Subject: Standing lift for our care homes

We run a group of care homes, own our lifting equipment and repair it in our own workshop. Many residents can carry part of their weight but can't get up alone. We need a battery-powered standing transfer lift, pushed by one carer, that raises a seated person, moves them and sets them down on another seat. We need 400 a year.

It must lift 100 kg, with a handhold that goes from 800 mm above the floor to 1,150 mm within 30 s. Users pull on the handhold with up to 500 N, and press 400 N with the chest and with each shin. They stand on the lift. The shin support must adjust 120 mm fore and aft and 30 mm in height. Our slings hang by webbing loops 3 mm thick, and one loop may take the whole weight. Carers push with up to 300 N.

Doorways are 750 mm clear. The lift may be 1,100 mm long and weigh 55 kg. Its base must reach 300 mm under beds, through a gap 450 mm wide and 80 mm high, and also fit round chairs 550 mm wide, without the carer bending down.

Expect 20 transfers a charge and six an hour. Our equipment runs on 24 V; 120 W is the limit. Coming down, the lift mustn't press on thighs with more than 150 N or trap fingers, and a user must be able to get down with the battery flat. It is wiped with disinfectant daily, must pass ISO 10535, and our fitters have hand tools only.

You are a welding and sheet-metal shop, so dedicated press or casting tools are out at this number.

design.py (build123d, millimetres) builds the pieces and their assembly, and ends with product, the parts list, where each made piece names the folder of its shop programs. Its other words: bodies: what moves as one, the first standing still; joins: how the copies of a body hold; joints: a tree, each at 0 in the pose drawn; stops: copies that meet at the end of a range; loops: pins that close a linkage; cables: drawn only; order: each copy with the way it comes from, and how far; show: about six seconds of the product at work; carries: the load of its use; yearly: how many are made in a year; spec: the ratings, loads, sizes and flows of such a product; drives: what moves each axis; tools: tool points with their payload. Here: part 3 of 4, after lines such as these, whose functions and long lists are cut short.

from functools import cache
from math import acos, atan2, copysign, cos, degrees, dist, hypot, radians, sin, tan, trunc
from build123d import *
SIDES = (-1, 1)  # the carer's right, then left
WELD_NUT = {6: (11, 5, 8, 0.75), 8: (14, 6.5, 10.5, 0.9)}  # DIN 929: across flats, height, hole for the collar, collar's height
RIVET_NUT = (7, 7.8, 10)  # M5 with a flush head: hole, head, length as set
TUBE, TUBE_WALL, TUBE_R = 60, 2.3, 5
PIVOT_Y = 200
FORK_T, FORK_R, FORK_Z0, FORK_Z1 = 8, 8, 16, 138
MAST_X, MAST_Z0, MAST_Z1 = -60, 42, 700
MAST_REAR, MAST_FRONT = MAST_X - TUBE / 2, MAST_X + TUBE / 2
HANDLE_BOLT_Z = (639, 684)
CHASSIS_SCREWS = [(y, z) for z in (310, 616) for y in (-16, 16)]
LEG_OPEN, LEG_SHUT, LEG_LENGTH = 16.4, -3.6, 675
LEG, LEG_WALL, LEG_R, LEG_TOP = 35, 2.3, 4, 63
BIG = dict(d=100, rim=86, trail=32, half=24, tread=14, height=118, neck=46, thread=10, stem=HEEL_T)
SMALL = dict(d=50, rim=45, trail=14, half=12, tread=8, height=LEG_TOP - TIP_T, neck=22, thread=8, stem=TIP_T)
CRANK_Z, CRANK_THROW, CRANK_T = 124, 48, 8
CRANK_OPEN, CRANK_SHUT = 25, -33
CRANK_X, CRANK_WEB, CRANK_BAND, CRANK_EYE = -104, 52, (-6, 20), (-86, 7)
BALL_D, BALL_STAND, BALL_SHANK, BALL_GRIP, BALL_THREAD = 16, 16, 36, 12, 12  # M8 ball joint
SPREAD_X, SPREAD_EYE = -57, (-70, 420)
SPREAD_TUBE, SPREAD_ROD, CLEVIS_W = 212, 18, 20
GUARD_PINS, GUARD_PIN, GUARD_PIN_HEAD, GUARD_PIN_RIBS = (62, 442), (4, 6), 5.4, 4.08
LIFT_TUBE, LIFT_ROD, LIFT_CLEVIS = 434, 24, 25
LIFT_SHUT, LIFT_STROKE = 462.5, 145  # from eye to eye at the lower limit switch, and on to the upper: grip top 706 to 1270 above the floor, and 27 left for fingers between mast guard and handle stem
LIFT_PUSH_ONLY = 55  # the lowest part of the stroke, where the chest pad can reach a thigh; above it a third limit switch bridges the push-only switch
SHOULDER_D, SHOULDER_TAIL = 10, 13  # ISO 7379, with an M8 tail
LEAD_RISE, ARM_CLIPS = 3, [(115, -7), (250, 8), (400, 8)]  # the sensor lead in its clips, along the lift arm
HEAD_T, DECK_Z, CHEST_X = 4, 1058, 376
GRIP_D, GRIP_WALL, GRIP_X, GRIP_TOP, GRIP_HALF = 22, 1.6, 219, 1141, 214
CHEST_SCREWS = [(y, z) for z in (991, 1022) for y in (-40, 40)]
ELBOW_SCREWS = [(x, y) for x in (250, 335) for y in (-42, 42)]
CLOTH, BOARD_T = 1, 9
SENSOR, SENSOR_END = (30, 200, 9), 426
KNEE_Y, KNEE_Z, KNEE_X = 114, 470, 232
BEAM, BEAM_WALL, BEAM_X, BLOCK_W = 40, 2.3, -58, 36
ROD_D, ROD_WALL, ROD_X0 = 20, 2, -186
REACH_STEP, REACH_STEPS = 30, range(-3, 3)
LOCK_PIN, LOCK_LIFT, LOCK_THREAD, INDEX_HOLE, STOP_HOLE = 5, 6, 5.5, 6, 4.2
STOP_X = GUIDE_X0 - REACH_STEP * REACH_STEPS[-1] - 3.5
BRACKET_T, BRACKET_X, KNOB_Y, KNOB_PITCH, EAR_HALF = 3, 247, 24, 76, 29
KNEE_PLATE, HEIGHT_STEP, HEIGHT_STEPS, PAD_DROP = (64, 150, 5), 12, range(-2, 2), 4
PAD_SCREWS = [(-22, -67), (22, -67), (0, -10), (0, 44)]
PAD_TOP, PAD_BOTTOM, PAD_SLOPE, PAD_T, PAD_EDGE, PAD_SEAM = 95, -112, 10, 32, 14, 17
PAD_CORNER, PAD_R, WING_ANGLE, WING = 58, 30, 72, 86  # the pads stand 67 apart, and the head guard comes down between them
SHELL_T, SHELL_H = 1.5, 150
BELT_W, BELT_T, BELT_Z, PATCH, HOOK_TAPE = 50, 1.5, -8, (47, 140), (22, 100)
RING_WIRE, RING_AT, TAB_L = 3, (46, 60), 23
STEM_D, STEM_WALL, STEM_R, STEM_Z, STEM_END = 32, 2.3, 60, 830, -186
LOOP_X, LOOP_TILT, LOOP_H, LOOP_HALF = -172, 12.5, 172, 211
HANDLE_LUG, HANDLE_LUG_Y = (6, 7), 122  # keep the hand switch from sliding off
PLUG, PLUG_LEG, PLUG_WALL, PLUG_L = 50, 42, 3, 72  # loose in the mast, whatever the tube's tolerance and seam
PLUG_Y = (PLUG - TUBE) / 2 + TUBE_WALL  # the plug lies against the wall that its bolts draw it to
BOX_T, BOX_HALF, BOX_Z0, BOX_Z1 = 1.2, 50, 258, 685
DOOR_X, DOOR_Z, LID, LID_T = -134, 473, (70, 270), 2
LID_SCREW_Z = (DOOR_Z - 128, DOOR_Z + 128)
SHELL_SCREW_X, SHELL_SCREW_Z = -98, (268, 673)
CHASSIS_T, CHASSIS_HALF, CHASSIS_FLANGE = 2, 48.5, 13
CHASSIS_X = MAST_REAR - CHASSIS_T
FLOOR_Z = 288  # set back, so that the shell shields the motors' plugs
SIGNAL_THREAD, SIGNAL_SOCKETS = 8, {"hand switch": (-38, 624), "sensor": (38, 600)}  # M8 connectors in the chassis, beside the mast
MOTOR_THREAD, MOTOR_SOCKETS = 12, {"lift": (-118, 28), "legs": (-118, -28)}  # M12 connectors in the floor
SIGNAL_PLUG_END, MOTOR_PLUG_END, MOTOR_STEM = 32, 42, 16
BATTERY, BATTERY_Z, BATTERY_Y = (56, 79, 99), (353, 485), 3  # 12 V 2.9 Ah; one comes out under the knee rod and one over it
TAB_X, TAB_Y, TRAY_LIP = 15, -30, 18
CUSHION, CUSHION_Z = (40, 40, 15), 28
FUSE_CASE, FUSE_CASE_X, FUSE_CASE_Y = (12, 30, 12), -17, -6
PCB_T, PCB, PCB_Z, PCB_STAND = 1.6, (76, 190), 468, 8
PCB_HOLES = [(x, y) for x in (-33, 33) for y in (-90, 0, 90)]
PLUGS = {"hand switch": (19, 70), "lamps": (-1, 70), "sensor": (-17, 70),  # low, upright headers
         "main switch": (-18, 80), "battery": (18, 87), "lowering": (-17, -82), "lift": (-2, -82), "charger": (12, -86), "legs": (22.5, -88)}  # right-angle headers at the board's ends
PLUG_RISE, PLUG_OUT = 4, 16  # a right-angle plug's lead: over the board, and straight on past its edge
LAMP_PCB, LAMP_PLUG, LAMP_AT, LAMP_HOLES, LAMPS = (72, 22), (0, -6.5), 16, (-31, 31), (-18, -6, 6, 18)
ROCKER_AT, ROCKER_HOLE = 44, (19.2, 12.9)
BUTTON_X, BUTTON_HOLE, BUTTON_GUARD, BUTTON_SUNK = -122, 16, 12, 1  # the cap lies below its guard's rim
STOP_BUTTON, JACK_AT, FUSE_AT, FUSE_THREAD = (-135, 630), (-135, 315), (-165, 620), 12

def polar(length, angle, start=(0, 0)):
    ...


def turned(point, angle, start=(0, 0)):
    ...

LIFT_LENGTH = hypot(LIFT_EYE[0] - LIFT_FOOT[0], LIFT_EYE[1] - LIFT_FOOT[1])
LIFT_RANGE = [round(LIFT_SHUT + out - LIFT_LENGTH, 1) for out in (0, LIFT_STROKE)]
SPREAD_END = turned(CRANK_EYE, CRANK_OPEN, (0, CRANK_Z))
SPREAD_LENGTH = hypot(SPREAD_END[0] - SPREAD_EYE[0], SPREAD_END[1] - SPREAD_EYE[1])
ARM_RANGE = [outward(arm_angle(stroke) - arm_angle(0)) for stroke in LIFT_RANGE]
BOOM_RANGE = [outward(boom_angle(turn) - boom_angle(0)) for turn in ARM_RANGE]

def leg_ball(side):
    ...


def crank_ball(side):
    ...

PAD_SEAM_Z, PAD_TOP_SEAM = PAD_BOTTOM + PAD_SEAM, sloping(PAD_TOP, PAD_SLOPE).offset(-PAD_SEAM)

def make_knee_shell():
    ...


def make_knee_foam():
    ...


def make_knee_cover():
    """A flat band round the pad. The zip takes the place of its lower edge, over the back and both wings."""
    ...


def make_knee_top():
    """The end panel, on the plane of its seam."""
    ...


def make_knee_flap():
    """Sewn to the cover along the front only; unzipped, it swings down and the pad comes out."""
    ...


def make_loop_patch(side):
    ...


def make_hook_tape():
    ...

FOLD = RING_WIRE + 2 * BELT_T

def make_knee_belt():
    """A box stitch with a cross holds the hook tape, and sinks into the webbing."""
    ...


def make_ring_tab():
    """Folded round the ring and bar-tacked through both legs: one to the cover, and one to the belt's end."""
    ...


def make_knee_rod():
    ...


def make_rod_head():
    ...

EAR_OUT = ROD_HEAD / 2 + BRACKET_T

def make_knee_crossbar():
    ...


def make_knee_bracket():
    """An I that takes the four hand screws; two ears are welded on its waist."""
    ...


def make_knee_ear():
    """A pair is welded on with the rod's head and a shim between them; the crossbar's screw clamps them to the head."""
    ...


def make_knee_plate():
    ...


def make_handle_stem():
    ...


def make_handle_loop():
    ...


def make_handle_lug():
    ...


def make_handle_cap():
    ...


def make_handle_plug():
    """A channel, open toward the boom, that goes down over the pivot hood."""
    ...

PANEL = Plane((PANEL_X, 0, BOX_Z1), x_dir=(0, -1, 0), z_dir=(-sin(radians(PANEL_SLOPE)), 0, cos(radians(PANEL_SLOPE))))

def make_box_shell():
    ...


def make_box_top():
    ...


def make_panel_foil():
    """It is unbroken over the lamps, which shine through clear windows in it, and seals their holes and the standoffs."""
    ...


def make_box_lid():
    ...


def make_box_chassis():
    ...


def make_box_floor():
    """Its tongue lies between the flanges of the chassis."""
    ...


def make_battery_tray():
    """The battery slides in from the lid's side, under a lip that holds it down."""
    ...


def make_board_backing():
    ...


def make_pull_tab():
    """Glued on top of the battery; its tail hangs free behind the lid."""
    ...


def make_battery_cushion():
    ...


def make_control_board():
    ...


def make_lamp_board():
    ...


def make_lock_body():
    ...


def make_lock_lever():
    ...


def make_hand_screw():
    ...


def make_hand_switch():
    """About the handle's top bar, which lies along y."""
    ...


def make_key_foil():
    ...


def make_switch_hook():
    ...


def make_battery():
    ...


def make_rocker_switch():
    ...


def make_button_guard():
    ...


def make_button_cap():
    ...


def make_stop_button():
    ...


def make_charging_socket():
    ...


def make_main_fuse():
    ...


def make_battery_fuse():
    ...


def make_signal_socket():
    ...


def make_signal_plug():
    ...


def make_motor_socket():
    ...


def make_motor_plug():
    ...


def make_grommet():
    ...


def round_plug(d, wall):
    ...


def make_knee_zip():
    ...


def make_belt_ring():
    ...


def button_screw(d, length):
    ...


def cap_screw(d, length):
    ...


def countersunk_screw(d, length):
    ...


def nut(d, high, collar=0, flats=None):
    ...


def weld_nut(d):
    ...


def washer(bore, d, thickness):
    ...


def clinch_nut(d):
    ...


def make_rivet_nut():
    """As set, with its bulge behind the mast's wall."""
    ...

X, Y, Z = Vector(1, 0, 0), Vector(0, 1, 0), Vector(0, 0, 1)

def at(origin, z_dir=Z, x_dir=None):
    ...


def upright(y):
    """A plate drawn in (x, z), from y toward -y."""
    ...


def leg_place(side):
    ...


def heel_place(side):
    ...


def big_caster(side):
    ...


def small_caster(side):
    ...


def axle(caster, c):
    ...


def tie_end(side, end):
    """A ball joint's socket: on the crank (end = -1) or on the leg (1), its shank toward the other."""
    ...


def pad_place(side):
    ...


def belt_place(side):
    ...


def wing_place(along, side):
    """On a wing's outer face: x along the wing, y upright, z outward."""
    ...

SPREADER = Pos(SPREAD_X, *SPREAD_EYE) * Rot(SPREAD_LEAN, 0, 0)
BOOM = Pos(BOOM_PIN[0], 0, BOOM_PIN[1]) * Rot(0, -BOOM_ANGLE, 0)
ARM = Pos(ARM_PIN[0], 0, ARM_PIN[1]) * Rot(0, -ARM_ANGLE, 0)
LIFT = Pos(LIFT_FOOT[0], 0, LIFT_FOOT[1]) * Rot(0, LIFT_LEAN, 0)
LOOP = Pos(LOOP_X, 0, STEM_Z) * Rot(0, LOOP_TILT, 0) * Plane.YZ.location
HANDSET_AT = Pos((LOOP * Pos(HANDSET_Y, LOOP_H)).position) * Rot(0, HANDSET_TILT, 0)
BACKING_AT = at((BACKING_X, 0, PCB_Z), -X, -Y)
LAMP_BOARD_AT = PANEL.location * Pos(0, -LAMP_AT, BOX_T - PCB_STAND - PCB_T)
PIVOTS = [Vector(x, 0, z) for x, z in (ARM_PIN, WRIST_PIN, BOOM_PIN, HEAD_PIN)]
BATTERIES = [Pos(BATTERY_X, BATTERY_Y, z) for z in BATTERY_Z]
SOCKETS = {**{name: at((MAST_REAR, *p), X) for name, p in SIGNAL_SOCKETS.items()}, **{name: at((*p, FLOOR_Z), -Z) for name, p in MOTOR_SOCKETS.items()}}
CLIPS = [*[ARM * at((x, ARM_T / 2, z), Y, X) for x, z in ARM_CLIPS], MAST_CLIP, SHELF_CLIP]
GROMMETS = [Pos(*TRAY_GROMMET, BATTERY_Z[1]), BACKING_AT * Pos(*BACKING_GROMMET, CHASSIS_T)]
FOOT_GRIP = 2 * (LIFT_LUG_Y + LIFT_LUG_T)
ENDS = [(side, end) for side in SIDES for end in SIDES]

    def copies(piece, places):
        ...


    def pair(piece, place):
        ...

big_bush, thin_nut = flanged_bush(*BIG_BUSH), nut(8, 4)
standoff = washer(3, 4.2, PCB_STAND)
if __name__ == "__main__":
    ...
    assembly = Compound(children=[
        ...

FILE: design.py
        *copies(button_screw(5, 12), [*[at((*p, DECK_Z - HEAD_T), -Z) for p in ELBOW_SCREWS], *[at((CHEST_X - HEAD_T, *p), -X) for p in CHEST_SCREWS]]),  # Pad screw

        *pair(make_knee_rod(), lambda s: Pos(0, s * KNEE_Y, KNEE_Z)),  # Knee rod
        *pair(make_rod_head(), lambda s: Pos(KNEE_X, s * KNEE_Y, KNEE_Z)),  # Rod head
        *pair(round_plug(ROD_D, ROD_WALL), lambda s: at((ROD_X0, s * KNEE_Y, KNEE_Z), -X)),  # Rod plug
        *pair(cap_screw(4, 25), lambda s: at((STOP_X, s * KNEE_Y, KNEE_Z - ROD_D / 2), -Z)),  # Stop screw
        *pair(nut(4, 3.2, 1.8), lambda s: at((STOP_X, s * KNEE_Y, KNEE_Z + ROD_D / 2), Z, Y)),  # Stop nut
        *pair(make_lock_body(), lambda s: Pos(BEAM_X, s * KNEE_Y, KNEE_Z + BEAM / 2)),  # Lock body
        *pair(make_lock_lever(), lambda s: Pos(BEAM_X, s * KNEE_Y, KNEE_Z + BEAM / 2)),  # Lock lever
        at((KNEE_X, 0, KNEE_Z), Y) * make_knee_crossbar(),  # Knee crossbar-1
        *pair(make_knee_bracket(), lambda s: at((BRACKET_X, s * KNEE_Y, KNEE_Z), X, Y)),  # Knee bracket
        *copies(make_knee_ear(), [Pos(KNEE_X, s * KNEE_Y, KNEE_Z) * upright(e * (EAR_OUT - BRACKET_T / 2) + BRACKET_T / 2) for s, e in ENDS]),  # Knee ear
        *pair(washer(6.4, 18, 1.6), lambda s: at((KNEE_X, s * (KNEE_Y + EAR_OUT), KNEE_Z), s * Y)),  # Crossbar washer
        *pair(button_screw(6, 12), lambda s: at((KNEE_X, s * (KNEE_Y + EAR_OUT + 1.6), KNEE_Z), s * Y)),  # Crossbar screw
        *copies(make_hand_screw(), [at((BRACKET_X, s * KNEE_Y + a * KNOB_Y, KNEE_Z + b * KNOB_PITCH / 2), -X) for s in SIDES for a, b in ENDS]),  # Hand screw
        *pair(make_knee_plate(), lambda s: pad_place(s) * at((0, 0, 0), -X, -Y)),  # Knee plate
        *copies(countersunk_screw(4, 10), [pad_place(s) * at((-KNEE_PLATE[2], *p), -X) for s in SIDES for p in PAD_SCREWS]),  # Plate screw
        *pair(make_knee_shell(), pad_place),  # Knee shell
        *copies(clinch_nut(4), [pad_place(s) * at((CLOTH + SHELL_T, *p), X) for s in SIDES for p in PAD_SCREWS]),  # Plate nut
        *pair(make_knee_foam(), pad_place),  # Knee foam
        *pair(make_knee_cover(), pad_place),  # Knee cover
        *pair(make_knee_top(), lambda s: pad_place(s) * PAD_TOP_SEAM.location),  # Knee top
        *pair(make_knee_flap(), pad_place),  # Knee flap
        *pair(make_knee_zip(), pad_place),  # Knee zip
        belt_place(-1) * wing_place(WING - PAD_T / 2 - PATCH[0] / 2, -1) * make_loop_patch(-1),  # Right loop patch-1
        belt_place(1) * wing_place(WING - PAD_T / 2 - PATCH[0] / 2, -1) * make_loop_patch(1),  # Left loop patch-1
        *pair(make_hook_tape(), lambda s: belt_place(s) * wing_place(sum(HOOK_TAPE) / 2, -1) * Pos(0, 0, BELT_T)),  # Hook tape
        *pair(make_knee_belt(), belt_place),  # Knee belt
        *pair(make_belt_ring(), lambda s: belt_place(s) * wing_place(sum(RING_AT) / 2, 1) * Pos(0, 0, FOLD / 2)),  # Belt ring
        *copies(make_ring_tab(), [belt_place(s) * wing_place(along, 1) * Rot(0, 0, turn) * Rot(90, 0, 0) for s in SIDES for along, turn in zip(RING_AT, (0, 180))]),  # Ring tab

        Pos(MAST_X, PLUG_Y) * make_handle_plug(),  # Handle plug-1
        *copies(weld_nut(8), [at((MAST_X, PLUG_Y - PLUG / 2 + PLUG_WALL, z), Y, X) for z in HANDLE_BOLT_Z]),  # Handle nut
        Pos(MAST_X, 0, MAST_Z1) * make_handle_cap(),  # Handle cap-1
        upright(0) * make_handle_stem(),  # Handle stem-1
        LOOP * make_handle_loop(),  # Handle loop-1
        *pair(make_handle_lug(), lambda s: LOOP * at((s * HANDLE_LUG_Y, LOOP_H + GRIP_D / 2, 0), Y)),  # Handle lug
        at((STEM_END, 0, STEM_Z), -X) * round_plug(STEM_D, STEM_WALL),  # Stem plug-1
        *copies(washer(8.2, 14.8, 2), [at((MAST_X, -TUBE / 2, z), -Y) for z in HANDLE_BOLT_Z]),  # Handle washer
        *copies(button_screw(8, 16), [at((MAST_X, -TUBE / 2 - 2, z), -Y) for z in HANDLE_BOLT_Z]),  # Handle bolt
        HANDSET_AT * make_hand_switch(),  # Hand switch-1
        HANDSET_AT * make_key_foil(),  # Key foil-1
        HANDSET_AT * make_switch_hook(),  # Switch hook-1

        Location() * make_box_chassis(),  # Box chassis-1
        Pos(0, 0, FLOOR_Z) * make_box_floor(),  # Box floor-1
        *copies(make_battery_tray(), [Pos(0, 0, z) for z in BATTERY_Z]),  # Battery tray
        BACKING_AT * make_board_backing(),  # Board backing-1
        *copies(make_rivet_nut(), [at((MAST_REAR, *p), -X) for p in CHASSIS_SCREWS]),  # Rivet nut
        *copies(button_screw(5, 12), [at((CHASSIS_X, *p), -X) for p in CHASSIS_SCREWS]),  # Chassis screw
        *copies(standoff, [*[BACKING_AT * Pos(*p) for p in PCB_HOLES], *[PANEL.location * at((x, -LAMP_AT, BOX_T), -Z) for x in LAMP_HOLES]]),  # Standoff
        BACKING_AT * Pos(0, 0, PCB_STAND) * make_control_board(),  # Control board-1
        LAMP_BOARD_AT * make_lamp_board(),  # Lamp board-1
        *copies(button_screw(3, 6), [*[BACKING_AT * Pos(*p, PCB_STAND + PCB_T) for p in PCB_HOLES], *[LAMP_BOARD_AT * at((x, 0, 0), -Z) for x in LAMP_HOLES]]),  # Board screw
        *copies(make_battery(), BATTERIES),  # Battery
        *copies(make_pull_tab(), BATTERIES),  # Pull tab
        *copies(make_battery_fuse(), [place * Pos(FUSE_CASE_X, FUSE_CASE_Y, BATTERY[2]) for place in BATTERIES]),  # Battery fuse
        *copies(make_battery_cushion(), [*[at((CHASSIS_X, BATTERY_Y, z + CUSHION_Z), -X, -Y) for z in BATTERY_Z], *[at((DOOR_X, -BOX_HALF, z + CUSHION_Z), Y, X) for z in BATTERY_Z]]),  # Battery cushion
        Location() * make_box_shell(),  # Box shell-1
        Location() * make_box_top(),  # Box top-1
        PANEL.offset(BOX_T).location * make_panel_foil(),  # Panel foil-1
        PANEL.location * Pos(0, -ROCKER_AT, BOX_T) * Rot(0, 0, -90) * make_rocker_switch(),  # Main switch-1
        Pos(BUTTON_X, 0, BOX_Z1 + BOX_T) * make_button_guard(),  # Lowering button-1
        Pos(BUTTON_X, 0, BOX_Z1 + BOX_T) * make_button_cap(),  # Lowering cap-1
        at((STOP_BUTTON[0], BOX_HALF, STOP_BUTTON[1]), Y) * make_stop_button(),  # Stop button-1
        at((JACK_AT[0], BOX_HALF, JACK_AT[1]), Y) * make_charging_socket(),  # Charging socket-1
        *copies(nut(BUTTON_HOLE, 3), [at((BUTTON_X, 0, BOX_Z1), -Z), at((STOP_BUTTON[0], BOX_HALF - BOX_T, STOP_BUTTON[1]), -Y)]),  # Button nut

        at((JACK_AT[0], BOX_HALF - BOX_T, JACK_AT[1]), -Y) * thin_nut,  # Socket nut-1
        at((FUSE_AT[0], BOX_HALF, FUSE_AT[1]), Y) * make_main_fuse(),  # Main fuse-1
        at((FUSE_AT[0], BOX_HALF - BOX_T, FUSE_AT[1]), -Y) * nut(FUSE_THREAD, 6),  # Fuse nut-1
        *copies(clinch_nut(3), [at((SHELL_SCREW_X, s * (CHASSIS_HALF - CHASSIS_T), z), -s * Y) for s in SIDES for z in SHELL_SCREW_Z]),  # Shell nut
        *copies(button_screw(3, 6), [at((SHELL_SCREW_X, s * BOX_HALF, z), s * Y) for s in SIDES for z in SHELL_SCREW_Z]),  # Shell screw
        *copies(clinch_nut(3), [at((DOOR_X, BOX_T - BOX_HALF, z), Y) for z in LID_SCREW_Z]),  # Lid nut
        at((DOOR_X, -BOX_HALF, DOOR_Z), -Y, X) * make_box_lid(),  # Box lid-1
        *copies(button_screw(3, 6), [at((DOOR_X, -BOX_HALF - LID_T, z), -Y) for z in LID_SCREW_Z]),  # Lid screw
        *copies(make_grommet(), GROMMETS),  # Grommet
        SOCKETS["hand switch"] * make_signal_socket(),  # Switch socket-1
        SOCKETS["hand switch"] * make_signal_plug(),  # Switch plug-1
        SOCKETS["sensor"] * make_signal_socket(),  # Sensor socket-1
        SOCKETS["sensor"] * make_signal_plug(),  # Sensor plug-1
        *copies(thin_nut, [at((CHASSIS_X, *p), -X, Z) for p in SIGNAL_SOCKETS.values()]),  # Signal nut
        SOCKETS["lift"] * make_motor_socket(),  # Lift socket-1
        SOCKETS["lift"] * make_motor_plug(),  # Lift plug-1
        SOCKETS["legs"] * make_motor_socket(),  # Leg socket-1
        SOCKETS["legs"] * make_motor_plug(),  # Leg plug-1
        *copies(nut(MOTOR_STEM, 3), [Pos(*p, FLOOR_Z + CHASSIS_T) for p in MOTOR_SOCKETS.values()]),  # Motor nut
    ])


# ---- The product
WHITE, GREY, BEIGE, STEEL, CHROME = "#ecebe8 paint", "#4a4c52 paint", "#dcdbd4 paint", "zinc steel", "chrome"
BLUE, PALE, DARK, BLACK = "#3f8fe0 plastic", "#efefec plastic", "#44464f plastic", "#1c1c1e plastic"
S235, S355, DC01, FREE, INOX = "mild steel S235", "structural steel S355", "steel DC01", "free-cutting steel 11SMnPb30", "stainless steel 304"


def made(material, finish, *names):
    return {n: {"folder": n.lower().replace(" ", "_"), "material": material, "finish": finish} for n in names}


def bought(name, finish, material, grams, **more):
    return {"bought": name, "finish": finish, "material": material, "grams": grams, **more}


def thread(male, d, pitch, start, end):
    return [{"male": male, "d": d, "pitch": pitch, "from": start, "to": end}]


def c(name, *numbers):
    """Copies of a piece by their numbers; the first if none is given."""
    return [f"{name}-{k}" for k in numbers or (1,)]


def each(k, *names):
    return [f"{n}-{k}" for n in names]


def xyz(place, *point):
    return [round(v, 3) for v in (place * Pos(*point)).position]


def way(place, *direction):
    return [round(v, 5) for v in (place * Pos(*direction)).position - place.position]


def spread_stroke(crank_angle):
    y, z = turned(CRANK_EYE, crank_angle, (0, CRANK_Z))
    return trunc(10 * (hypot(y - SPREAD_EYE[0], z - SPREAD_EYE[1]) - SPREAD_LENGTH)) / 10


LARGE_CASTER, SMALL_CASTER = "twin-wheel swivel castor 100 mm with pedal brake, M10 stem", "twin-wheel swivel castor 50 mm, M8 stem"
LIFT_UNIT = (f"linear actuator 24 V 5 A 6000 N push, 4000 N pull, {LIFT_STROKE} mm stroke, worm and self-locking screw, limit switches, "
             f"push-only switch acting in the lowest {LIFT_PUSH_ONLY} mm, hexagon for winding by hand")
LEG_UNIT = f"linear actuator 24 V 2 A 1000 N, {-spread_stroke(CRANK_SHUT):.0f} mm stroke, self-locking screw, limit switches"
BALL_JOINT, LOCK = "ball joint M8 with stud", "spring index plunger M10x1 with lever and rest position, 5 mm pin"
HANDSET_UNIT, LOWER_UNIT = "four-key hand switch with hook", "guarded lit push button 16 mm, IP65, momentary, two changeover contacts, 24 V 10 A"
SIGNAL_KEYS, MOTOR_KEYS = {"Switch": "5 pins, B-coded", "Sensor": "3 pins, A-coded"}, {"Lift": "T-coded, 12 A", "Leg": "A-coded, 4 A"}  # no plug fits another's socket
PIECES = {
    # Bent S355 plate is the cold-forming grade S355MC, which takes a radius of one thickness
    **made(S235, WHITE, "Mast floor", "Lift lug", "Spreader lug", "Crank sleeve", "Knee beam", "Knee block", "Knee guide",
           "Pivot hood", "Grip", "Handle plug", "Handle cap", "Handle stem", "Handle loop", "Handle lug"),
    **made(S355, BEIGE, "Crank", "Crank shaft"),
    **made(S355, WHITE, "Crossmember", "Leg fork", "Mast", "Footplate", "Foot rib", "Boom", "Boom lug", "Boom boss", "Mast guard", "Head guard",
           "Head plate", "Head rail", "Hook stub", "Sling hook"),
    **{f"{hand} {end} cheek": {"folder": f"{end}_cheek", "material": S355, "finish": WHITE} for end in ("mast", "head") for hand in ("Right", "Left")},
    **made(S235, GREY, "Leg hub", "Leg gusset"),
    **made(S355, GREY, "Leg tube", "Tip plate", "Caster arm", "Tie lug"),
    **made(S355, CHROME, "Lift arm", "Arm fin", "Arm boss"),
    **made(FREE, STEEL, "Leg pin"),
    **made("alloy steel 42CrMo4", STEEL, "Pivot pin"),  # bar that is sold quenched and tempered, 42CrMo4+QT
    **made("steel C45", STEEL, "Tie rod"),
    **made(DC01, BEIGE, "Box shell", "Box top", "Box lid", "Box chassis", "Box floor", "Battery tray", "Board backing"),
    **made("galvanised steel DX51D", STEEL, "Knee shell"),
    **made(INOX, "stainless steel", "Strap knob", "Knee rod", "Rod head", "Knee bracket", "Knee ear", "Knee plate"),
    **made("stainless steel 17-4PH", "stainless steel", "Knee crossbar"),  # bar that is sold aged, 1.4542+P930: one end may take both shins
    **made("rubber", "#2c2c30 rubber", "Foot mat"),
    **made("acetal (POM)", PALE, "Guide bush", "Floating bush"),
    **made("plywood", "plywood", "Elbow board"),
    **made("aluminium 5052-H32", "aluminium", "Chest board"),
    **made("foam", "#e6dfc0 foam", "Elbow foam", "Chest foam", "Knee foam"),
    **made("foam", "#303030 foam", "Battery cushion"),
    # The panels' seam allowances are left out, and the shallow ones are stretched to shape where an upholsterer eases them in
    **made("fabric", BLUE, "Elbow cover", "Chest cover", "Chest back", "Chest gusset", "Rear zip strip", "Front zip strip", "Knee cover", "Knee top", "Knee flap"),
    **made("fabric", "#4aa0e8 plastic", "Knee belt", "Ring tab", "Pull tab"),
    **made("fabric", "#474b5c plastic", "Right loop patch", "Left loop patch", "Hook tape"),
    **made("PET", "#9cc8ee plastic", "Panel foil"),
    **made("FR4", "green", "Control board", "Lamp board"),
    "Large caster stem": bought(LARGE_CASTER, PALE, "steel", 75, threads=thread(True, BIG["thread"], 1.5, [0, 0, BIG["height"]], [0, 0, BIG["height"] + BIG["stem"]])),
    "Large caster housing": bought(LARGE_CASTER, PALE, "PA6", 230),
    "Brake pedal": bought(LARGE_CASTER, DARK, "PA6", 20),
    "Large wheel": bought(LARGE_CASTER, PALE, "PA6", 170),
    "Large tyre": bought(LARGE_CASTER, DARK, "TPU", 35),
    "Small caster stem": bought(SMALL_CASTER, STEEL, "steel", 20, threads=thread(True, 8, 1.25, [0, 0, SMALL["height"]], [0, 0, LEG_TOP])),
    "Small caster housing": bought(SMALL_CASTER, PALE, "PA6", 45),
    "Small wheel": bought(SMALL_CASTER, PALE, "PA6", 30),
    "Small tyre": bought(SMALL_CASTER, DARK, "TPU", 5),
    "Lift actuator": bought(LIFT_UNIT, "#e2e3e6 plastic", "aluminium", 2100),
    "Lift actuator rod": bought(LIFT_UNIT, "aluminium", "stainless steel", 450),
    "Leg actuator": bought(LEG_UNIT, "#4b4846 plastic", "zinc", 750),
    "Leg actuator tube": bought(LEG_UNIT, "aluminium", "aluminium", 180),
    "Leg actuator rod": bought(LEG_UNIT, "aluminium", "stainless steel", 130),
    "Ball stud": bought(BALL_JOINT, STEEL, "steel", 25, threads=thread(True, 8, 1.25, [0, 0, -BALL_STAND], [0, 0, -BALL_STAND - BALL_THREAD])),
    "Ball socket": bought(BALL_JOINT, STEEL, "steel", 30, threads=thread(False, 8, 1.25, [BALL_SHANK, 0, 0], [BALL_SHANK - BALL_GRIP - 4, 0, 0])),
    "Eye bush": bought("PTFE-lined bush ISO 3547 10x12x10", "bronze", "bronze", 3),
    "Leg bush": bought("flanged PTFE-lined bush ISO 3547 16x18x17", "bronze", "bronze", 8),
    "Crank bush": bought("flanged PTFE-lined bush ISO 3547 16x18x17", "bronze", "bronze", 8),
    "Pivot bush": bought("flanged PTFE-lined bush ISO 3547 10x12x9", "bronze", "bronze", 4),
    "Lock body": bought(LOCK, STEEL, "steel", 17, threads=thread(True, 10, 1, [0, 0, 0], [0, 0, -LOCK_THREAD])),
    "Lock lever": bought(LOCK, "blackened steel", "steel", 20),
    "Hand screw": bought("knurled hand screw M5x8", "#f6f6f6 plastic", "steel", 6, threads=thread(True, 5, 0.8, [0, 0, 0], [0, 0, -8])),  # with a PA6 head
    "Hand switch": bought(HANDSET_UNIT, PALE, "ABS", 130),
    "Key foil": bought(HANDSET_UNIT, "#8cc4ee plastic", "PET", 4),
    "Switch hook": bought(HANDSET_UNIT, "#8a908e plastic", "PA6", 6),
    "Battery": bought("sealed lead-acid battery 12 V 2.9 Ah", BLACK, "ABS", 1150),
    "Main switch": bought("rocker switch 24 V 10 A, IP65 with panel seal, snap-in", "#58c070 plastic", "PA6", 6),
    "Lowering button": bought(LOWER_UNIT, BLACK, "PA6", 12, threads=thread(True, BUTTON_HOLE, 1, [0, 0, 0], [0, 0, -10])),
    "Lowering cap": bought(LOWER_UNIT, "#d8203c plastic", "PC", 3),
    "Stop button": bought("latching stop button 16 mm, normally closed, 24 V 10 A", "#d02020 plastic", "PA6", 20, threads=thread(True, BUTTON_HOLE, 1, [0, 0, 0], [0, 0, -10])),
    "Button nut": bought("panel nut M16x1", STEEL, "brass", 3, threads=thread(False, BUTTON_HOLE, 1, [0, 0, 0], [0, 0, 3])),
    "Knob nut": bought("weld nut DIN 929 M6", WHITE, "steel", 3, threads=thread(False, 6, 1, [0, 0, 0], [0, 0, WELD_NUT[6][1]])),
    "Handle nut": bought("weld nut DIN 929 M8", WHITE, "steel", 6, threads=thread(False, 8, 1.25, [0, 0, 0], [0, 0, WELD_NUT[8][1]])),
    "Rivet nut": bought("blind rivet nut M5, flush head", STEEL, "steel", 2, set=True, threads=thread(False, 5, 0.8, [0, 0, -TUBE_WALL], [0, 0, -RIVET_NUT[2]])),
    **{name: bought(f"shoulder screw ISO 7379 10x{grip:g}, M8", "blackened steel", "steel", grams, threads=thread(True, 8, 1.25, [0, 0, -grip], [0, 0, -grip - SHOULDER_TAIL]))
       for name, grip, grams in (("Foot bolt", FOOT_GRIP, 49), ("Eye bolt", LIFT_CLEVIS, 31))},
    "Handle washer": bought("spring washer DIN 127 M8", STEEL, "steel", 2),
    "Contact sensor": bought(f"pressure mat switch {SENSOR[1]} x {SENSOR[0]}, normally closed, 24 V", BLACK, "PVC", 45),
    "Charging socket": {"bought": "JACK 5.5x2.1"},
    "Battery fuse": bought("in-line holder with a blade fuse 15 A 32 V", BLACK, "PA6", 8),
    "Main fuse": bought("panel holder with a slow fuse 5x20, 8 A", BLACK, "PA6", 8, threads=thread(True, FUSE_THREAD, 1, [0, 0, 0], [0, 0, -10])),
    **{f"{name} socket": bought(f"M8 panel connector, {key}", STEEL, "brass", 6, threads=thread(True, SIGNAL_THREAD, 0.5, [0, 0, 0], [0, 0, -10]) + thread(True, SIGNAL_THREAD, 1, [0, 0, 2], [0, 0, 8]))
       for name, key in SIGNAL_KEYS.items()},
    **{f"{name} plug": bought(f"M8 cable connector, {key}", PALE, "PA6", 6, threads=thread(False, SIGNAL_THREAD, 1, [0, 0, 3], [0, 0, 8])) for name, key in SIGNAL_KEYS.items()},
    **{f"{name} socket": bought(f"M12 panel connector, {key}", STEEL, "brass", 16, threads=thread(True, MOTOR_STEM, 1.5, [0, 0, 0], [0, 0, -12]) + thread(False, MOTOR_THREAD, 1, [0, 0, 4], [0, 0, -4]))
       for name, key in MOTOR_KEYS.items()},
    **{f"{name} plug": bought(f"M12 cable connector, {key}", BLACK, "PA6", 14, threads=thread(True, MOTOR_THREAD, 1, [0, 0, 5], [0, 0, -4])) for name, key in MOTOR_KEYS.items()},
    "Motor nut": bought("panel nut M16x1.5", STEEL, "brass", 3, threads=thread(False, MOTOR_STEM, 1.5, [0, 0, 0], [0, 0, 3])),
    "Grommet": bought("open grommet for an 8 mm hole", "black rubber", "rubber", 1),
    "Cable clip": bought("self-adhesive cable clip 12 x 12", PALE, "PA6", 1),
    "Rail plug": bought("tube insert 22 x 22", PALE, "LDPE", 2),
    "Stub plug": bought("plated tube insert 22 round", CHROME, "ABS", 2),
    "Rod plug": bought("tube insert 20 round", BLACK, "LDPE", 1),
    "Stem plug": bought("tube insert 32 round", PALE, "LDPE", 3),
    "Chest zip": bought("coil zip No. 5", "#1f2c58 plastic", "fabric", 6),
    "Knee zip": bought("coil zip No. 5", "#22283c plastic", "fabric", 4),
    "Guard pin": bought("self-clinching pilot pin 4 x 6, flush head", WHITE, "steel", 0.6),
    "Clevis pin": bought("grooved clevis pin 8 x 20", STEEL, "steel", 10),
    "Belt ring": bought("rectangular wire ring for 50 mm webbing", CHROME, "steel", 8),
    "Tee nut": bought("tee nut M5", STEEL, "steel", 2, threads=thread(False, 5, 0.8, [0, 0, 1], [0, 0, -8])),
    "Crossbar washer": bought("large washer ISO 7093 M6", STEEL, "steel", 3),
    **{name: {"bought": size, "finish": STEEL} for name, size in {
        "Pin clip": "DIN6799 12", "Jam nut": "ISO4035 M8", "Stud nut": "ISO4035 M8", "Socket nut": "ISO4035 M8x1", "Clevis clip": "DIN6799 6",
        "Pivot clip": "DIN6799 8", "Guard screw": "ISO7380 M4x6", "Guard nut": "CLINCH M4", "Lift washer": "ISO7089 M8", "Lift nut": "ISO7040 M8",
        "Pad screw": "ISO7380 M5x12", "Stop screw": "ISO4762 M4x25", "Stop nut": "ISO10511 M4", "Crossbar screw": "ISO7380 M6x12", "Plate screw": "ISO10642 M4x10", "Plate nut": "CLINCH M4",
        "Handle bolt": "ISO7380 M8x16", "Chassis screw": "ISO7380 M5x12", "Standoff": "STANDOFF M3x8", "Board screw": "ISO7380 M3x6", "Shell screw": "ISO7380 M3x6",
        "Shell nut": "CLINCH M3", "Lid nut": "CLINCH M3", "Lid screw": "ISO7380 M3x6", "Chest nut": "CLINCH M5", "Signal nut": "ISO4035 M8x0.5", "Fuse nut": "ISO4035 M12x1"}.items()},
}

HANDS = list(zip((1, 2), SIDES, ("right", "left")))
BODIES = {
    "frame": c("Crossmember"),
    "crank": [*each(1, "Crank", "Crank shaft"), "Pin clip-3", *c("Ball stud", 1, 3), *c("Stud nut", 1, 3)],
    "leg drive": each(1, "Leg actuator", "Leg actuator tube", "Clevis pin", "Clevis clip"),
    "leg rod": ["Leg actuator rod-1", *each(2, "Clevis pin", "Clevis clip")],
    "lift drive": c("Lift actuator"),
    "lift rod": ["Lift actuator rod-1", "Eye bolt-1", "Lift washer-2", "Lift nut-2"],
    "arm": ["Lift arm-1", "Arm fin-1", "Eye bush-1", *c("Arm boss", 1, 2), *c("Pivot bush", 1, 2, 3, 4), *c("Cable clip", 1, 2, 3)],
    "boom": [*each(1, "Boom", "Pivot hood", "Mast guard", "Head guard", "Strap knob", "Knob nut"), *c("Boom lug", 1, 2), *c("Boom boss", 1, 2), *c("Pivot bush", 5, 6, 7, 8),
             *c("Guard pin", 1, 2), *c("Guard nut", 1, 2), *c("Guard screw", 1, 2)],
    "head": [*each(1, "Head plate", "Right head cheek", "Left head cheek", "Grip", "Elbow board", "Elbow foam", "Elbow cover", "Chest board", "Chest foam", "Contact sensor"),
             *each(1, "Chest cover", "Chest back", "Chest gusset", "Rear zip strip", "Front zip strip", "Chest zip"), "Cable clip-5",
             *[n for k in (1, 2) for n in each(k, "Head rail", "Rail plug", "Hook stub", "Sling hook", "Stub plug")],
             *c("Tee nut", 1, 2, 3, 4), *c("Chest nut", 1, 2, 3, 4), *c("Pad screw", *range(1, 9)), *c("Pivot pin", 2, 4), *c("Pivot clip", 2, 4)],
    # The pads' four heights are set by moving the hand screws to other holes, and have no joint
    "knee carrier": [*each(1, "Knee crossbar", "Right loop patch", "Left loop patch"), *c("Knee ear", 1, 2, 3, 4), *c("Ring tab", 1, 2, 3, 4),
                     *c("Hand screw", *range(1, 9)), *c("Plate screw", *range(1, 9)), *c("Plate nut", *range(1, 9)),
                     *[n for k in (1, 2) for n in each(k, "Knee rod", "Rod head", "Rod plug", "Stop screw", "Stop nut", "Knee bracket", "Crossbar washer", "Crossbar screw", "Knee plate",
                                                       "Knee shell", "Knee foam", "Knee cover", "Knee top", "Knee flap", "Knee zip", "Hook tape", "Knee belt", "Belt ring")]],
}
JOINTS = [
    # The head's hinge, the actuators' tilts and the tie rods' balls only follow their loops, and are given no range
    {"name": "lift tilt", "type": "hinge", "on": "frame", "moves": "lift drive", "at": xyz(LIFT, 0, 0, 0), "axis": [0, 1, 0]},
    {"name": "lift", "type": "slide", "on": "lift drive", "moves": "lift rod", "at": xyz(LIFT, 0, 0, LIFT_TUBE), "axis": way(LIFT, 0, 0, 1), "range": LIFT_RANGE,
     "holds_by": ["Lift actuator-1", "Lift actuator rod-1"]},
    {"name": "arm", "type": "hinge", "on": "frame", "moves": "arm", "at": list(PIVOTS[0]), "axis": [0, -1, 0], "range": ARM_RANGE},
    {"name": "boom", "type": "hinge", "on": "frame", "moves": "boom", "at": list(PIVOTS[2]), "axis": [0, -1, 0], "range": BOOM_RANGE},
    {"name": "head", "type": "hinge", "on": "arm", "moves": "head", "at": list(PIVOTS[1]), "axis": [0, -1, 0]},
    {"name": "spreader tilt", "type": "hinge", "on": "frame", "moves": "leg drive", "at": xyz(SPREADER, 0, 0, 0), "axis": [1, 0, 0]},
    {"name": "spread", "type": "slide", "on": "leg drive", "moves": "leg rod", "at": xyz(SPREADER, 0, 0, -SPREAD_TUBE), "axis": way(SPREADER, 0, 0, -1), "range": [spread_stroke(CRANK_SHUT), 0],
     "holds_by": ["Leg actuator tube-1", "Leg actuator rod-1"]},
    {"name": "crank", "type": "hinge", "on": "frame", "moves": "crank", "at": [MAST_X, 0, CRANK_Z], "axis": [1, 0, 0], "range": [CRANK_SHUT - CRANK_OPEN, 0]},
    {"name": "knee reach", "type": "slide", "on": "frame", "moves": "knee carrier", "at": [0, -KNEE_Y, KNEE_Z], "axis": [1, 0, 0], "range": [REACH_STEP * REACH_STEPS[0], REACH_STEP * REACH_STEPS[-1]],
     "after": {"right lock": LOCK_LIFT, "left lock": LOCK_LIFT}, "holds_by": ["Lock lever-1", "Knee rod-1"]},
]
LOOPS = [
    {"between": ["lift rod", "arm"], "at": xyz(LIFT, 0, 0, LIFT_LENGTH), "axis": [0, 1, 0]},
    {"between": ["boom", "head"], "at": list(PIVOTS[3]), "axis": [0, 1, 0]},
    {"between": ["leg rod", "crank"], "at": [SPREAD_X, *SPREAD_END], "axis": [1, 0, 0]},
]
STOPS = [{"joint": "knee reach", "at": REACH_STEP * REACH_STEPS[0], "between": ["Rod head-1", "Guide bush-2"]},
         {"joint": "knee reach", "at": REACH_STEP * REACH_STEPS[-1], "between": ["Stop screw-1", "Guide bush-1"]}]
for k, s, hand in HANDS:
    two = (2 * k - 1, 2 * k)
    BODIES |= {
        f"{hand} leg": [*each(k, "Leg hub", "Leg tube", "Tip plate", "Leg gusset", "Caster arm", "Tie lug", "Large caster stem", "Small caster stem"), *c("Leg bush", *two), *each(2 * k, "Ball stud", "Stud nut")],
        f"{hand} tie": [f"Tie rod-{k}", *c("Ball socket", *two), *c("Jam nut", *two)],
        f"{hand} large caster": each(k, "Large caster housing", "Brake pedal"),
        f"{hand} large wheel": [f"Large wheel-{k}", *c("Large tyre", *two)],
        f"{hand} small caster": [f"Small caster housing-{k}"],
        f"{hand} small wheel": [f"Small wheel-{k}", *c("Small tyre", *two)],
        f"{hand} lock": [f"Lock lever-{k}"],
    }
    JOINTS += [
        {"name": f"{hand} leg", "type": "hinge", "on": "frame", "moves": f"{hand} leg", "at": [0, s * PIVOT_Y, (FORK_Z0 + FORK_Z1) / 2], "axis": [0, 0, s], "range": [LEG_SHUT - LEG_OPEN, 0]},
        {"name": f"{hand} tie", "type": "ball", "on": "crank", "moves": f"{hand} tie", "at": list(crank_ball(s)), "axis": [1, 0, 0]},
        {"name": f"{hand} lock", "type": "slide", "on": "frame", "moves": f"{hand} lock", "at": [BEAM_X, s * KNEE_Y, KNEE_Z + BEAM / 2], "axis": [0, 0, 1], "range": [0, LOCK_LIFT], "holds_by": "hand"},
    ]
    LOOPS.append({"between": [f"{hand} tie", f"{hand} leg"], "type": "ball", "at": list(leg_ball(s)), "axis": [1, 0, 0]})
    STOPS += [{"joint": f"{hand} lock", "at": lifted, "between": each(k, "Lock lever", "Lock body")} for lifted in (0, LOCK_LIFT)]
    for size, caster, sizes in (("large", big_caster(s), BIG), ("small", small_caster(s), SMALL)):
        JOINTS += [
            {"name": f"{hand} {size} swivel", "type": "hinge", "on": f"{hand} leg", "moves": f"{hand} {size} caster", "at": xyz(caster, 0, 0, sizes["height"] - 8), "axis": [0, 0, 1]},
            {"name": f"{hand} {size} wheel", "type": "hinge", "on": f"{hand} {size} caster", "moves": f"{hand} {size} wheel", "at": xyz(axle(caster, sizes), 0, 0, 0), "axis": way(caster, 0, 1, 0)},
        ]


def joined(kind, host, *guests):
    return [[guest, host, kind] for guest in guests]


JOINS = [
    # MIG fillet welds on the frame, legs, linkage, head and handle; TIG on the box, the knee rods and their brackets
    *joined("weld", "Crossmember-1", "Mast-1", "Footplate-1", *c("Leg fork", 1, 2), *c("Lift lug", 1, 2), *c("Foot rib", 1, 2, 3, 4)),
    *joined("weld", "Mast-1", *each(1, "Mast floor", "Right mast cheek", "Left mast cheek", "Spreader lug", "Crank sleeve"), *c("Lift lug", 1, 2), *c("Knee beam", 1, 2)),
    *joined("weld", "Footplate-1", *c("Foot rib", 1, 2, 3, 4)),
    *joined("weld", "Crank-1", "Crank shaft-1"),
    *joined("weld", "Lift arm-1", "Arm fin-1", *c("Arm boss", 1, 2)),
    *joined("weld", "Boom-1", "Knob nut-1", *c("Boom boss", 1, 2), *c("Boom lug", 1, 2)),
    *joined("weld", "Pivot hood-1", *c("Boom lug", 1, 2)),
    *joined("weld", "Boom boss-1", *c("Boom lug", 1, 2)),
    *joined("weld", "Head plate-1", "Right head cheek-1", "Left head cheek-1", "Grip-1", *c("Head rail", 1, 2)),
    *joined("weld", "Handle cap-1", "Handle plug-1", "Handle stem-1"),
    *joined("weld", "Handle plug-1", *c("Handle nut", 1, 2)),
    *joined("weld", "Handle loop-1", "Handle stem-1", *c("Handle lug", 1, 2)),
    *joined("weld", "Box chassis-1", "Box floor-1", *c("Battery tray", 1, 2)),
    *joined("weld", "Board backing-1", *c("Battery tray", 1, 2)),
    *joined("weld", "Box shell-1", "Box top-1"),
    *joined("glue", "Footplate-1", "Foot mat-1"),
    *joined("press", "Crank sleeve-1", *c("Crank bush", 1, 2)),
    *joined("stake", "Mast-1", *c("Rivet nut", 1, 2, 3, 4)),
    *joined("press", "Arm fin-1", "Eye bush-1"),
    *joined("glue", "Lift arm-1", *c("Cable clip", 1, 2, 3)),
    *joined("glue", "Mast-1", "Cable clip-4"),
    *joined("press", "Boom-1", *c("Guard nut", 1, 2)),
    *joined("press", "Mast guard-1", "Guard pin-1"),
    *joined("press", "Head guard-1", "Guard pin-2"),
    *joined("press", "Knee guide-1", *c("Guide bush", 1, 2)),
    *joined("press", "Knee guide-2", *c("Floating bush", 1, 2)),
    *joined("press", "Handle stem-1", "Stem plug-1"),
    *joined("glue", "Elbow board-1", "Elbow foam-1", "Elbow cover-1"),
    *joined("press", "Elbow board-1", *c("Tee nut", 1, 2, 3, 4)),
    *joined("press", "Chest board-1", *c("Chest nut", 1, 2, 3, 4)),
    *joined("glue", "Chest board-1", "Chest foam-1", "Contact sensor-1", "Cable clip-5"),
    *joined("sew", "Chest gusset-1", *each(1, "Chest back", "Chest cover", "Rear zip strip", "Front zip strip")),
    *joined("sew", "Rear zip strip-1", "Chest back-1", "Chest zip-1"),
    *joined("sew", "Front zip strip-1", "Chest cover-1", "Chest zip-1"),
    *joined("press", "Board backing-1", *c("Standoff", *range(1, 7))),
    *joined("press", "Box top-1", *c("Standoff", 7, 8)),
    *joined("press", "Box chassis-1", *c("Shell nut", 1, 2, 3, 4)),
    *joined("press", "Box shell-1", *c("Lid nut", 1, 2)),
    *joined("glue", "Box top-1", "Panel foil-1"),
    *joined("snap", "Box top-1", "Main switch-1"),
    *joined("glue", "Box chassis-1", *c("Battery cushion", 1, 2)),
    *joined("glue", "Box lid-1", *c("Battery cushion", 3, 4)),
    *joined("snap", "Battery tray-2", "Grommet-1"),
    *joined("snap", "Board backing-1", "Grommet-2"),
    *joined("snap", "Handle loop-1", "Switch hook-1"),
]
for k, _, hand in HANDS:
    JOINS += [[*each(k, a, b), kind] for a, b, kind in [
        ("Knee beam", "Knee block", "weld"), ("Knee guide", "Knee block", "weld"), ("Leg tube", "Leg hub", "weld"), ("Caster arm", "Leg hub", "weld"), ("Leg gusset", "Leg hub", "weld"),
        ("Leg gusset", "Leg tube", "weld"), ("Tip plate", "Leg tube", "weld"), ("Tie lug", "Caster arm", "weld"), ("Hook stub", "Head rail", "weld"), ("Sling hook", "Hook stub", "weld"),
        ("Knee rod", "Rod head", "weld"), ("Rail plug", "Head rail", "press"), ("Stub plug", "Hook stub", "press"), ("Rod plug", "Knee rod", "press"), ("Knee foam", "Knee shell", "glue"),
        ("Knee top", "Knee cover", "sew"), ("Knee flap", "Knee cover", "sew"), ("Knee zip", "Knee cover", "sew"), ("Knee zip", "Knee flap", "sew"), ("Hook tape", "Knee belt", "sew"),
        ("Battery", "Battery tray", "rests"), ("Battery fuse", "Battery", "rests"), ("Pull tab", "Battery", "glue")]]
    # The belt hangs on its ring; the carer presses the hook tape at its free end onto the loop patch
    JOINS += [[f"{hand.title()} loop patch-1", f"Knee cover-{k}", "sew"], [f"Ring tab-{2 * k - 1}", f"Knee cover-{k}", "sew"], [f"Ring tab-{2 * k}", f"Knee belt-{k}", "sew"],
              *joined("linked", f"Belt ring-{k}", *c("Ring tab", 2 * k - 1, 2 * k))]
    JOINS += [["Grip-1", f"Head rail-{k}", "weld"], *joined("press", f"Leg hub-{k}", *c("Leg bush", 2 * k - 1, 2 * k)), *joined("press", f"Knee shell-{k}", *c("Plate nut", *range(4 * k - 3, 4 * k + 1))),
              *joined("weld", f"Knee bracket-{k}", *c("Knee ear", 2 * k - 1, 2 * k)),
              *joined("press", f"Arm boss-{k}", *c("Pivot bush", 2 * k - 1, 2 * k)), *joined("press", f"Boom boss-{k}", *c("Pivot bush", 2 * k + 3, 2 * k + 4))]


def put(copies, direction=None, travel=40, **more):
    step = {"put": [copies] if isinstance(copies, str) else copies, **more}
    return step | ({"from": [round(v, 5) for v in direction], "travel": travel} if direction else {})


def group(name, *steps):
    return {"group": name, "steps": list(steps)}


def sided(name, direction=Y, travel=40, first=1, step=1):
    """A right and a left copy, each from its own side."""
    return [put(f"{name}-{first + step * (k - 1)}", s * direction, travel) for k, s, _ in HANDS]


def leg_steps(k, s, hand):
    along, back = way(leg_place(s), 1, 0, 0), way(heel_place(s), 1, 0, 0)
    return [
        group(f"{hand} leg", put(f"Leg hub-{k}"), put(f"Leg tube-{k}", along), put(f"Tip plate-{k}", along, 80), put(f"Leg gusset-{k}", along), put(f"Caster arm-{k}", Z),
              put(f"Tie lug-{k}", way(heel_place(s), 0, s, 0)), put(f"Leg bush-{2 * k - 1}", -Z), put(f"Leg bush-{2 * k}", Z),
              put([*each(k, "Large caster stem", "Large caster housing", "Brake pedal", "Large wheel"), *c("Large tyre", 2 * k - 1, 2 * k)], -Z),
              put([*each(k, "Small caster stem", "Small caster housing", "Small wheel"), *c("Small tyre", 2 * k - 1, 2 * k)], -Z)),
        put(f"@{hand} leg", path=[way(heel_place(s), -14, 0, 0), [0, s * 250, 0]]), put(f"Leg pin-{k}", Z, 140), put(f"Pin clip-{k}", s * Y, 30),
        put(f"Stud nut-{2 * k}", -Vector(back), 20),
    ]


def tie_group(k, s, hand):
    a, b = 2 * k - 1, 2 * k
    out = Vector(way(tie_end(s, -1), 1, 0, 0))
    return group(f"{hand} tie", put(f"Tie rod-{k}"), put(f"Jam nut-{a}", -out), put(f"Jam nut-{b}", out), put(each(a, "Ball stud", "Ball socket"), -out), put(each(b, "Ball stud", "Ball socket"), out))


def knee_steps(k, s, hand):
    outer, inner = way(belt_place(s) * wing_place(0, -1), 0, 0, 1), way(belt_place(s) * wing_place(0, 1), 0, 0, 1)
    four = range(4 * k - 3, 4 * k + 1)
    return [
        group(f"{hand} knee belt", put(f"Knee belt-{k}"), put(f"Hook tape-{k}", -Vector(outer), 10)),
        group(f"{hand} knee cover", put(f"Knee cover-{k}"), put(f"Knee top-{k}", Z), put(f"Knee zip-{k}", -Z, 20), put(f"{hand.title()} loop patch-1", outer), put(f"Ring tab-{2 * k - 1}", inner),
              put(f"Belt ring-{k}", in_place="threaded"), put(f"Ring tab-{2 * k}", in_place="threaded"), put(f"@{hand} knee belt", Z, 140)),
        group(f"{hand} knee pad", put(f"Knee shell-{k}"), put(c("Plate nut", *four), X, 15), put(f"Knee foam-{k}", X, 100), put(f"@{hand} knee cover", Z, 220), put(f"Knee flap-{k}", -Z),
              put(f"Knee plate-{k}", -X), put(c("Plate screw", *four), -X)),
        put(f"@{hand} knee pad", X), put(c("Hand screw", *four), -X, 15),
    ]


BOOM_UP, PANEL_UP = Vector(way(BOOM, 0, 0, 1)), PANEL.z_dir
# Caster stems, crossbar screws, guard screws, lock bodies and the strap knob go in with threadlocker.
# Each outside lead comes with its plug on, and is screwed into its socket last.
ORDER = [
    put("Crossmember-1"), *sided("Leg fork"), put("Mast-1", -X), put("Crank sleeve-1", -X, 80), put(["Right mast cheek-1", "Left mast cheek-1"], X), put(c("Lift lug", 1, 2), Z),
    put("Spreader lug-1", -Y), *sided("Knee beam"), *sided("Knee block"), put(c("Knee guide", 1, 2), X, 120), put("Footplate-1", X), put(c("Foot rib", 1, 2, 3, 4), -Z),
    put("Mast floor-1", -Z), put("Crank bush-1", -X), put("Crank bush-2", X, 20), put(c("Rivet nut", 1, 2, 3, 4), -X), put("Cable clip-4", Y),
    put(["Guide bush-1", "Floating bush-1"], -X), put(["Guide bush-2", "Floating bush-2"], X),
    *[tie_group(*hand) for hand in HANDS],
    group("crank", put("Crank-1"), put("Crank shaft-1", -X, 100), put("@right tie", -X), put("@left tie", -X), put(c("Stud nut", 1, 3), X, 20)), put("@crank", -X, 100), put("Pin clip-3", Z),
    put(each(1, "Leg actuator", "Leg actuator tube", "Leg actuator rod"), -Y, 250), put(c("Clevis pin", 1, 2), -X), put(c("Clevis clip", 1, 2), -Y),
    *[step for hand in HANDS for step in leg_steps(*hand)],
    put(each(1, "Lift actuator", "Lift actuator rod"), path=[[0, 0, 30], [500, 0, 0]]), put("Foot bolt-1", path=[[0, -72, 0], [0, 0, 60]]),
    *[put(name, path=[[0, 16, 0], [0, 0, 10], [60, 0, 0]]) for name in each(1, "Lift washer", "Lift nut")],

    group("arm", put("Lift arm-1"), put("Arm fin-1", way(ARM, 0, 0, -1)), put(c("Arm boss", 1, 2), Y), put(c("Pivot bush", 1, 3), -Y), put(c("Pivot bush", 2, 4), Y), put("Eye bush-1", Y), put(c("Cable clip", 1, 2, 3), Y)),
    put("@arm", Z, 120), put("Eye bolt-1", Y, 45), put("Lift washer-2", -Y), put("Lift nut-2", -Y), put("Pivot pin-1", Y, 60), put("Pivot clip-1", X, 20),
    group("boom", put("Boom-1"), put(["Knob nut-1", *c("Guard nut", 1, 2)], -BOOM_UP, 60), put(c("Boom lug", 1, 2), -BOOM_UP, 60), put(c("Boom boss", 1, 2), Y),
          put("Pivot hood-1", BOOM_UP), put(c("Pivot bush", 5, 7), -Y), put(c("Pivot bush", 6, 8), Y)),
    put("@boom", Z, 120), put("Pivot pin-3", Y, 60), put("Pivot clip-3", Z, 20),
    group("head", put("Head plate-1"), put(["Right head cheek-1", "Left head cheek-1"], -Z, 120), *sided("Head rail"), put("Grip-1", -X), *sided("Hook stub"), put(c("Sling hook", 1, 2), X),
          put(c("Rail plug", 1, 2), -X), *sided("Stub plug")),
    put("@head", X, 80), put(c("Pivot pin", 2, 4), Y, 60), put(c("Pivot clip", 2, 4), -X, 20),
    group("mast guard", put("Mast guard-1"), put("Guard pin-1", BOOM_UP, 15)), group("head guard", put("Head guard-1"), put("Guard pin-2", BOOM_UP, 15)),
    *[put(f"@{end} guard", path=[way(BOOM, 0, 0, GUARD_PIN[1]), way(BOOM, along, 0, 0), way(BOOM, 0, 0, 70)]) for end, along in (("mast", 90), ("head", -160))],
    put(c("Guard screw", 1, 2), BOOM_UP, 15), put("Strap knob-1", BOOM_UP),
    group("elbow rest", put("Elbow board-1"), put(c("Tee nut", 1, 2, 3, 4), Z), put("Elbow foam-1", Z), put("Elbow cover-1", Z)),
    put("@elbow rest", path=[[0, 0, 1], [27, 0, 0], [0, 420, 0]]), put(c("Pad screw", 1, 2, 3, 4), -Z, 16),
    group("chest front", put("Chest cover-1"), put("Chest gusset-1", -X), put("Front zip strip-1", -X), put("Chest zip-1", -X), put("Rear zip strip-1", -X)),
    group("chest pad", put("Chest board-1"), put(c("Chest nut", 1, 2, 3, 4), X), put(["Contact sensor-1", "Cable clip-5"], -Z), put("Chest foam-1", X, 100), put("@chest front", X, 120), put("Chest back-1", -X)),
    put("@chest pad", X, 60), put(c("Pad screw", 5, 6, 7, 8), -X, 16),

    *[group(f"{hand} knee bracket", put(f"Knee bracket-{k}"), put(c("Knee ear", 2 * k - 1, 2 * k), -X)) for k, _, hand in HANDS],
    *[group(f"{hand} knee rod", put(f"Knee rod-{k}"), put(f"Rod head-{k}", X), put(f"@{hand} knee bracket", X)) for k, _, hand in HANDS],
    group("knee carrier", put("Knee crossbar-1"), *[put(f"@{hand} knee rod", s * Y) for _, s, hand in HANDS], *sided("Crossbar washer"), *sided("Crossbar screw")),
    put("@knee carrier", X, 330), put(c("Rod plug", 1, 2), -X), put(c("Stop screw", 1, 2), -Z), put(c("Stop nut", 1, 2), Z), *[put(each(k, "Lock body", "Lock lever"), Z) for k in (1, 2)],
    *[step for hand in HANDS for step in knee_steps(*hand)],

    group("chassis", put("Box chassis-1"), put(c("Shell nut", 1, 2), path=[[0, 6, 0], [-20, 0, 0]]), put(c("Shell nut", 3, 4), path=[[0, -6, 0], [-20, 0, 0]]), put("Box floor-1", -X),
          put(c("Battery tray", 1, 2), -X), put("Board backing-1", -X), put(c("Standoff", *range(1, 7)), -X), put("Grommet-1", Z, 10), put("Grommet-2", -X, 10),
          put(each(1, "Switch socket", "Sensor socket"), X), put(c("Signal nut", 1, 2), -X, 15), put(each(1, "Lift socket", "Leg socket"), -Z), put(c("Motor nut", 1, 2), Z, 15)),
    put("@chassis", -X), put(c("Chassis screw", 1, 2, 3, 4), -X), put("Control board-1", -X), put(c("Board screw", *range(1, 7)), -X), put(c("Battery cushion", 1, 2), -X, 20),
    group("shell", put("Box shell-1"), put("Box top-1", Z), put(c("Lid nut", 1, 2), Y, 20), put(c("Standoff", 7, 8), PANEL_UP), put("Lamp board-1", -PANEL_UP, 20), put(c("Board screw", 7, 8), -PANEL_UP, 12),
          put("Panel foil-1", PANEL_UP), put("Main switch-1", PANEL_UP), put(each(1, "Lowering button", "Lowering cap"), Z), put(each(1, "Stop button", "Charging socket", "Main fuse"), Y),
          put("Button nut-1", path=[[0, 0, -26], [60, 0, 0]]), put("Button nut-2", path=[[0, -32, 0], [70, 0, 0]]), put("Socket nut-1", path=[[0, -16, 0], [70, 0, 0]]),
          put("Fuse nut-1", path=[[0, -26, 0], [0, 0, -20], [100, 0, 0]])),
    put("@shell", -X, 130), put(c("Shell screw", 1, 2), -Y, 15), put(c("Shell screw", 3, 4), Y, 15),
    *[group(f"battery {k}", put(f"Battery-{k}"), put(f"Pull tab-{k}", Z)) for k in (1, 2)], *[put(f"@battery {k}", -Y, 100) for k in (1, 2)],
    put(c("Battery fuse", 1, 2), path=[[0, 0, 7], [0, -70, 0], [-130, 0, 0]]),
    group("lid", put("Box lid-1"), put(c("Battery cushion", 3, 4), Y)), put("@lid", -Y, 25), put(c("Lid screw", 1, 2), -Y, 15),

    put("Foot mat-1", Z, 60),
    group("handle", put("Handle plug-1"), put("Handle nut-1", path=[[0, 5, 0], [0, 0, -30]]), put("Handle nut-2", path=[[0, 5, 0], [0, 0, 30]]),
          put("Handle cap-1", Z), put("Handle stem-1", Z), put("Handle loop-1", -X), put(c("Handle lug", 1, 2), Z), put("Stem plug-1", -X)),
    put("@handle", Z, 80), put(c("Handle washer", 1, 2), -Y), put(c("Handle bolt", 1, 2), -Y), put(each(1, "Hand switch", "Key foil", "Switch hook"), way(HANDSET_AT, 0, 0, 1), 70),
    put("Switch plug-1", path=[[8, 0, 0], [0, -420, 0]]), put("Sensor plug-1", path=[[8, 0, 0], [0, 420, 0]]), put(each(1, "Lift plug", "Leg plug"), path=[[0, 0, -40], [-150, 0, 0]]),
]


def plug(name):
    """Where a lead leaves its upright header on the control board."""
    return xyz(BACKING_AT, *PLUGS[name], PCB_STAND + PCB_T)


def edge_plug(name):
    """A lead from a right-angle header: at its contacts, and past the back of its plug."""
    x, y = PLUGS[name]
    return [xyz(BACKING_AT, x, along, PCB_STAND + PCB_T + PLUG_RISE) for along in (y, copysign(PCB[1] / 2 + PLUG_OUT, y))]


def cable(d, finish, *points):
    """points: (x, y, z) on the frame, or (body, point); each is passed on the way from its neighbours."""
    points = [p if isinstance(p[0], str) else ("frame", p) for p in points]
    spots = [Vector(*p[1]) for p in points]
    ways = [((spots[min(k + 1, len(spots) - 1)] - p).normalized() if k < len(spots) - 1 else Vector()) + ((p - spots[k - 1]).normalized() if k else Vector()) for k, p in enumerate(spots)]
    return {"d": d, "finish": finish, "through": [[p[0], [round(v, 2) for v in p[1]], [round(v, 3) for v in w.normalized()]] for p, w in zip(points, ways)]}


def coil(guide, radius=5, pitch=7.5):
    """Points of a coiled cord round a line through the guide points."""
    path = Edge.make_spline([Vector(*p) for p in guide])
    count = 4 * round(path.length / pitch)
    frames = [Plane(path @ (k / count), x_dir=Y.cross(path % (k / count)), z_dir=path % (k / count)) for k in range(count + 1)]
    return [tuple(frame.from_local_coords(polar(radius, 90 * k))) for k, frame in enumerate(frames)]


def terminal(k, pole):
    """The plus tab (pole = 1) of each battery is the one next to the board's backing."""
    return xyz(BATTERIES[k], -pole * TAB_X, TAB_Y, BATTERY[2] + 6)


def fuse_end(k, end):
    return xyz(BATTERIES[k], FUSE_CASE_X, FUSE_CASE_Y + end * FUSE_CASE[1] / 2, BATTERY[2] + 6)


def socket(name, *along):
    """Points on a connector's axis, measured outward from its panel."""
    return [xyz(SOCKETS[name], 0, 0, z) for z in along]


def through(place, aside):
    """One of the two leads in a grommet."""
    return [xyz(place, 0, aside, z) for z in (-7, 5)]


def clipped(k):
    return xyz(CLIPS[k], 0, 0, LEAD_RISE)


RED, LEAD, CORD = "red plastic", "black rubber", "#d9dbd2 plastic"

STOP_TAIL, FUSE_TAIL = [STOP_BUTTON[0], BOX_HALF - 30, STOP_BUTTON[1]], [FUSE_AT[0], BOX_HALF - 24, FUSE_AT[1]]
SWITCH_TAIL = xyz(PANEL.location, 0, -ROCKER_AT, BOX_T - 17)
# Rails
#   Battery, 24 V: two 12 V batteries in series, each with a 15 A fuse at its plus tab, behind the lid; lead "battery".
#   24 V, 8 A: from there through the main fuse, the stop button and the main switch, lead "main switch"; feeds both bridges, the relay coils and the lowering button.
#   No motor has a way to the batteries past the stop button.
#   24 V, 40 mA, only while the processor is awake: transistor Q8 on the control board; feeds the contact sensor's loop and the 12 V regulator.
#   12 V, 10 mA: regulator U4 on the control board, from Q8; feeds the gate driver.
#   3.3 V, 15 mA: regulator U2 on the control board, from the 24 V rail or the charger; feeds the processor, the keys and the lamps.
#   After 20 idle minutes the processor sleeps, at 0.3 mA in all, and the main switch stays on
#   Charger, 0.5 A: a two-stage adapter, 29.4 V and then 27.6 V, through the charging socket, a resettable fuse and a diode; lead "charger".
#   The processor senses it, lights the charging lamp and locks both drives, whether the lift is switched on or off.
# Loads
#   Lift motor, 5 A running and 18 A stalled, with its own limit switches and self-locking screw: 16 A relays K1 and K2 choose the way, and MOSFET Q6 in series
#   ramps it up and down in 0.4 s, within 8 A; 20 mOhm shunt, suppressor, the lowering button's resting contacts, lead "lift".
#   Low in the stroke, the actuator's push-only switch opens the inward run at 200 N of pull, whatever feeds it, so the head comes down on the lap with little more
#   than its own weight. Higher up the switch is bridged, because a user who leans on the chest pad holds the steep boom up, and the actuator has to draw it down.
#   Leg motor, 2 A, likewise: relays K3 and K4, MOSFET Q7, 50 mOhm shunt for the overload stop, lead "legs".
#   The processor runs one motor at a time, and holds the leg motor off while the lift motor's shunt carries current.
#   Contact sensor, normally closed: feeds the lowering relay's coil and enables Q6, so it stops the descent with that relay welded too; lead "sensor".
#   Emergency lowering button, lead "lowering": while it is held, it takes both of the lift motor's leads off the relays and puts them on the 24 V rail, through 1.5 ohm
#   (9 A at the start) and the shunt. It overrides the processor and the sensor, but not the stop. With flat batteries or a blown fuse the actuator is wound down by hand.
#   Hand switch, four keys: processor inputs, lead "hand switch". Lamp board: processor outputs, lead "lamps".
CABLES = [
    *[cable(2.5, RED, terminal(k, 1), fuse_end(k, -1)) for k in (0, 1)],
    cable(2.5, RED, fuse_end(0, 1), (-142, 25, 464), (-114, 12, 466), (-101, -18, 466), *through(GROMMETS[0], 1.3), (-99, -30, 581), (-106, -28, 596), terminal(1, -1)),
    cable(2.5, RED, fuse_end(1, 1), *through(GROMMETS[1], 1.3), (-174, 20, 596), (-180, 9, 597), (-177, -9, 594), *edge_plug("battery")[::-1]),
    cable(2.5, LEAD, terminal(0, -1), (-110, -34, 464), *through(GROMMETS[0], -1.3), (-99, -34, 585), (-106, -16, 600), (-136, 22, 599), *through(GROMMETS[1], -1.3),
          (-176, 21, 594), (-183, 10, 597), (-179, -11, 597), *edge_plug("battery")[::-1]),
    cable(2.5, RED, *edge_plug("main switch"), (-185, 22, 598), (-180, 18, 616), FUSE_TAIL),
    cable(2.5, RED, FUSE_TAIL, (-160, 15, 620), (-143, 10, 627), STOP_TAIL),
    cable(2.5, RED, STOP_TAIL, (-140, 10, 633), (-156, 4, 633), SWITCH_TAIL),
    cable(2.5, RED, SWITCH_TAIL, (-174, 8, 624), (-187, 16, 600), *edge_plug("main switch")[::-1]),
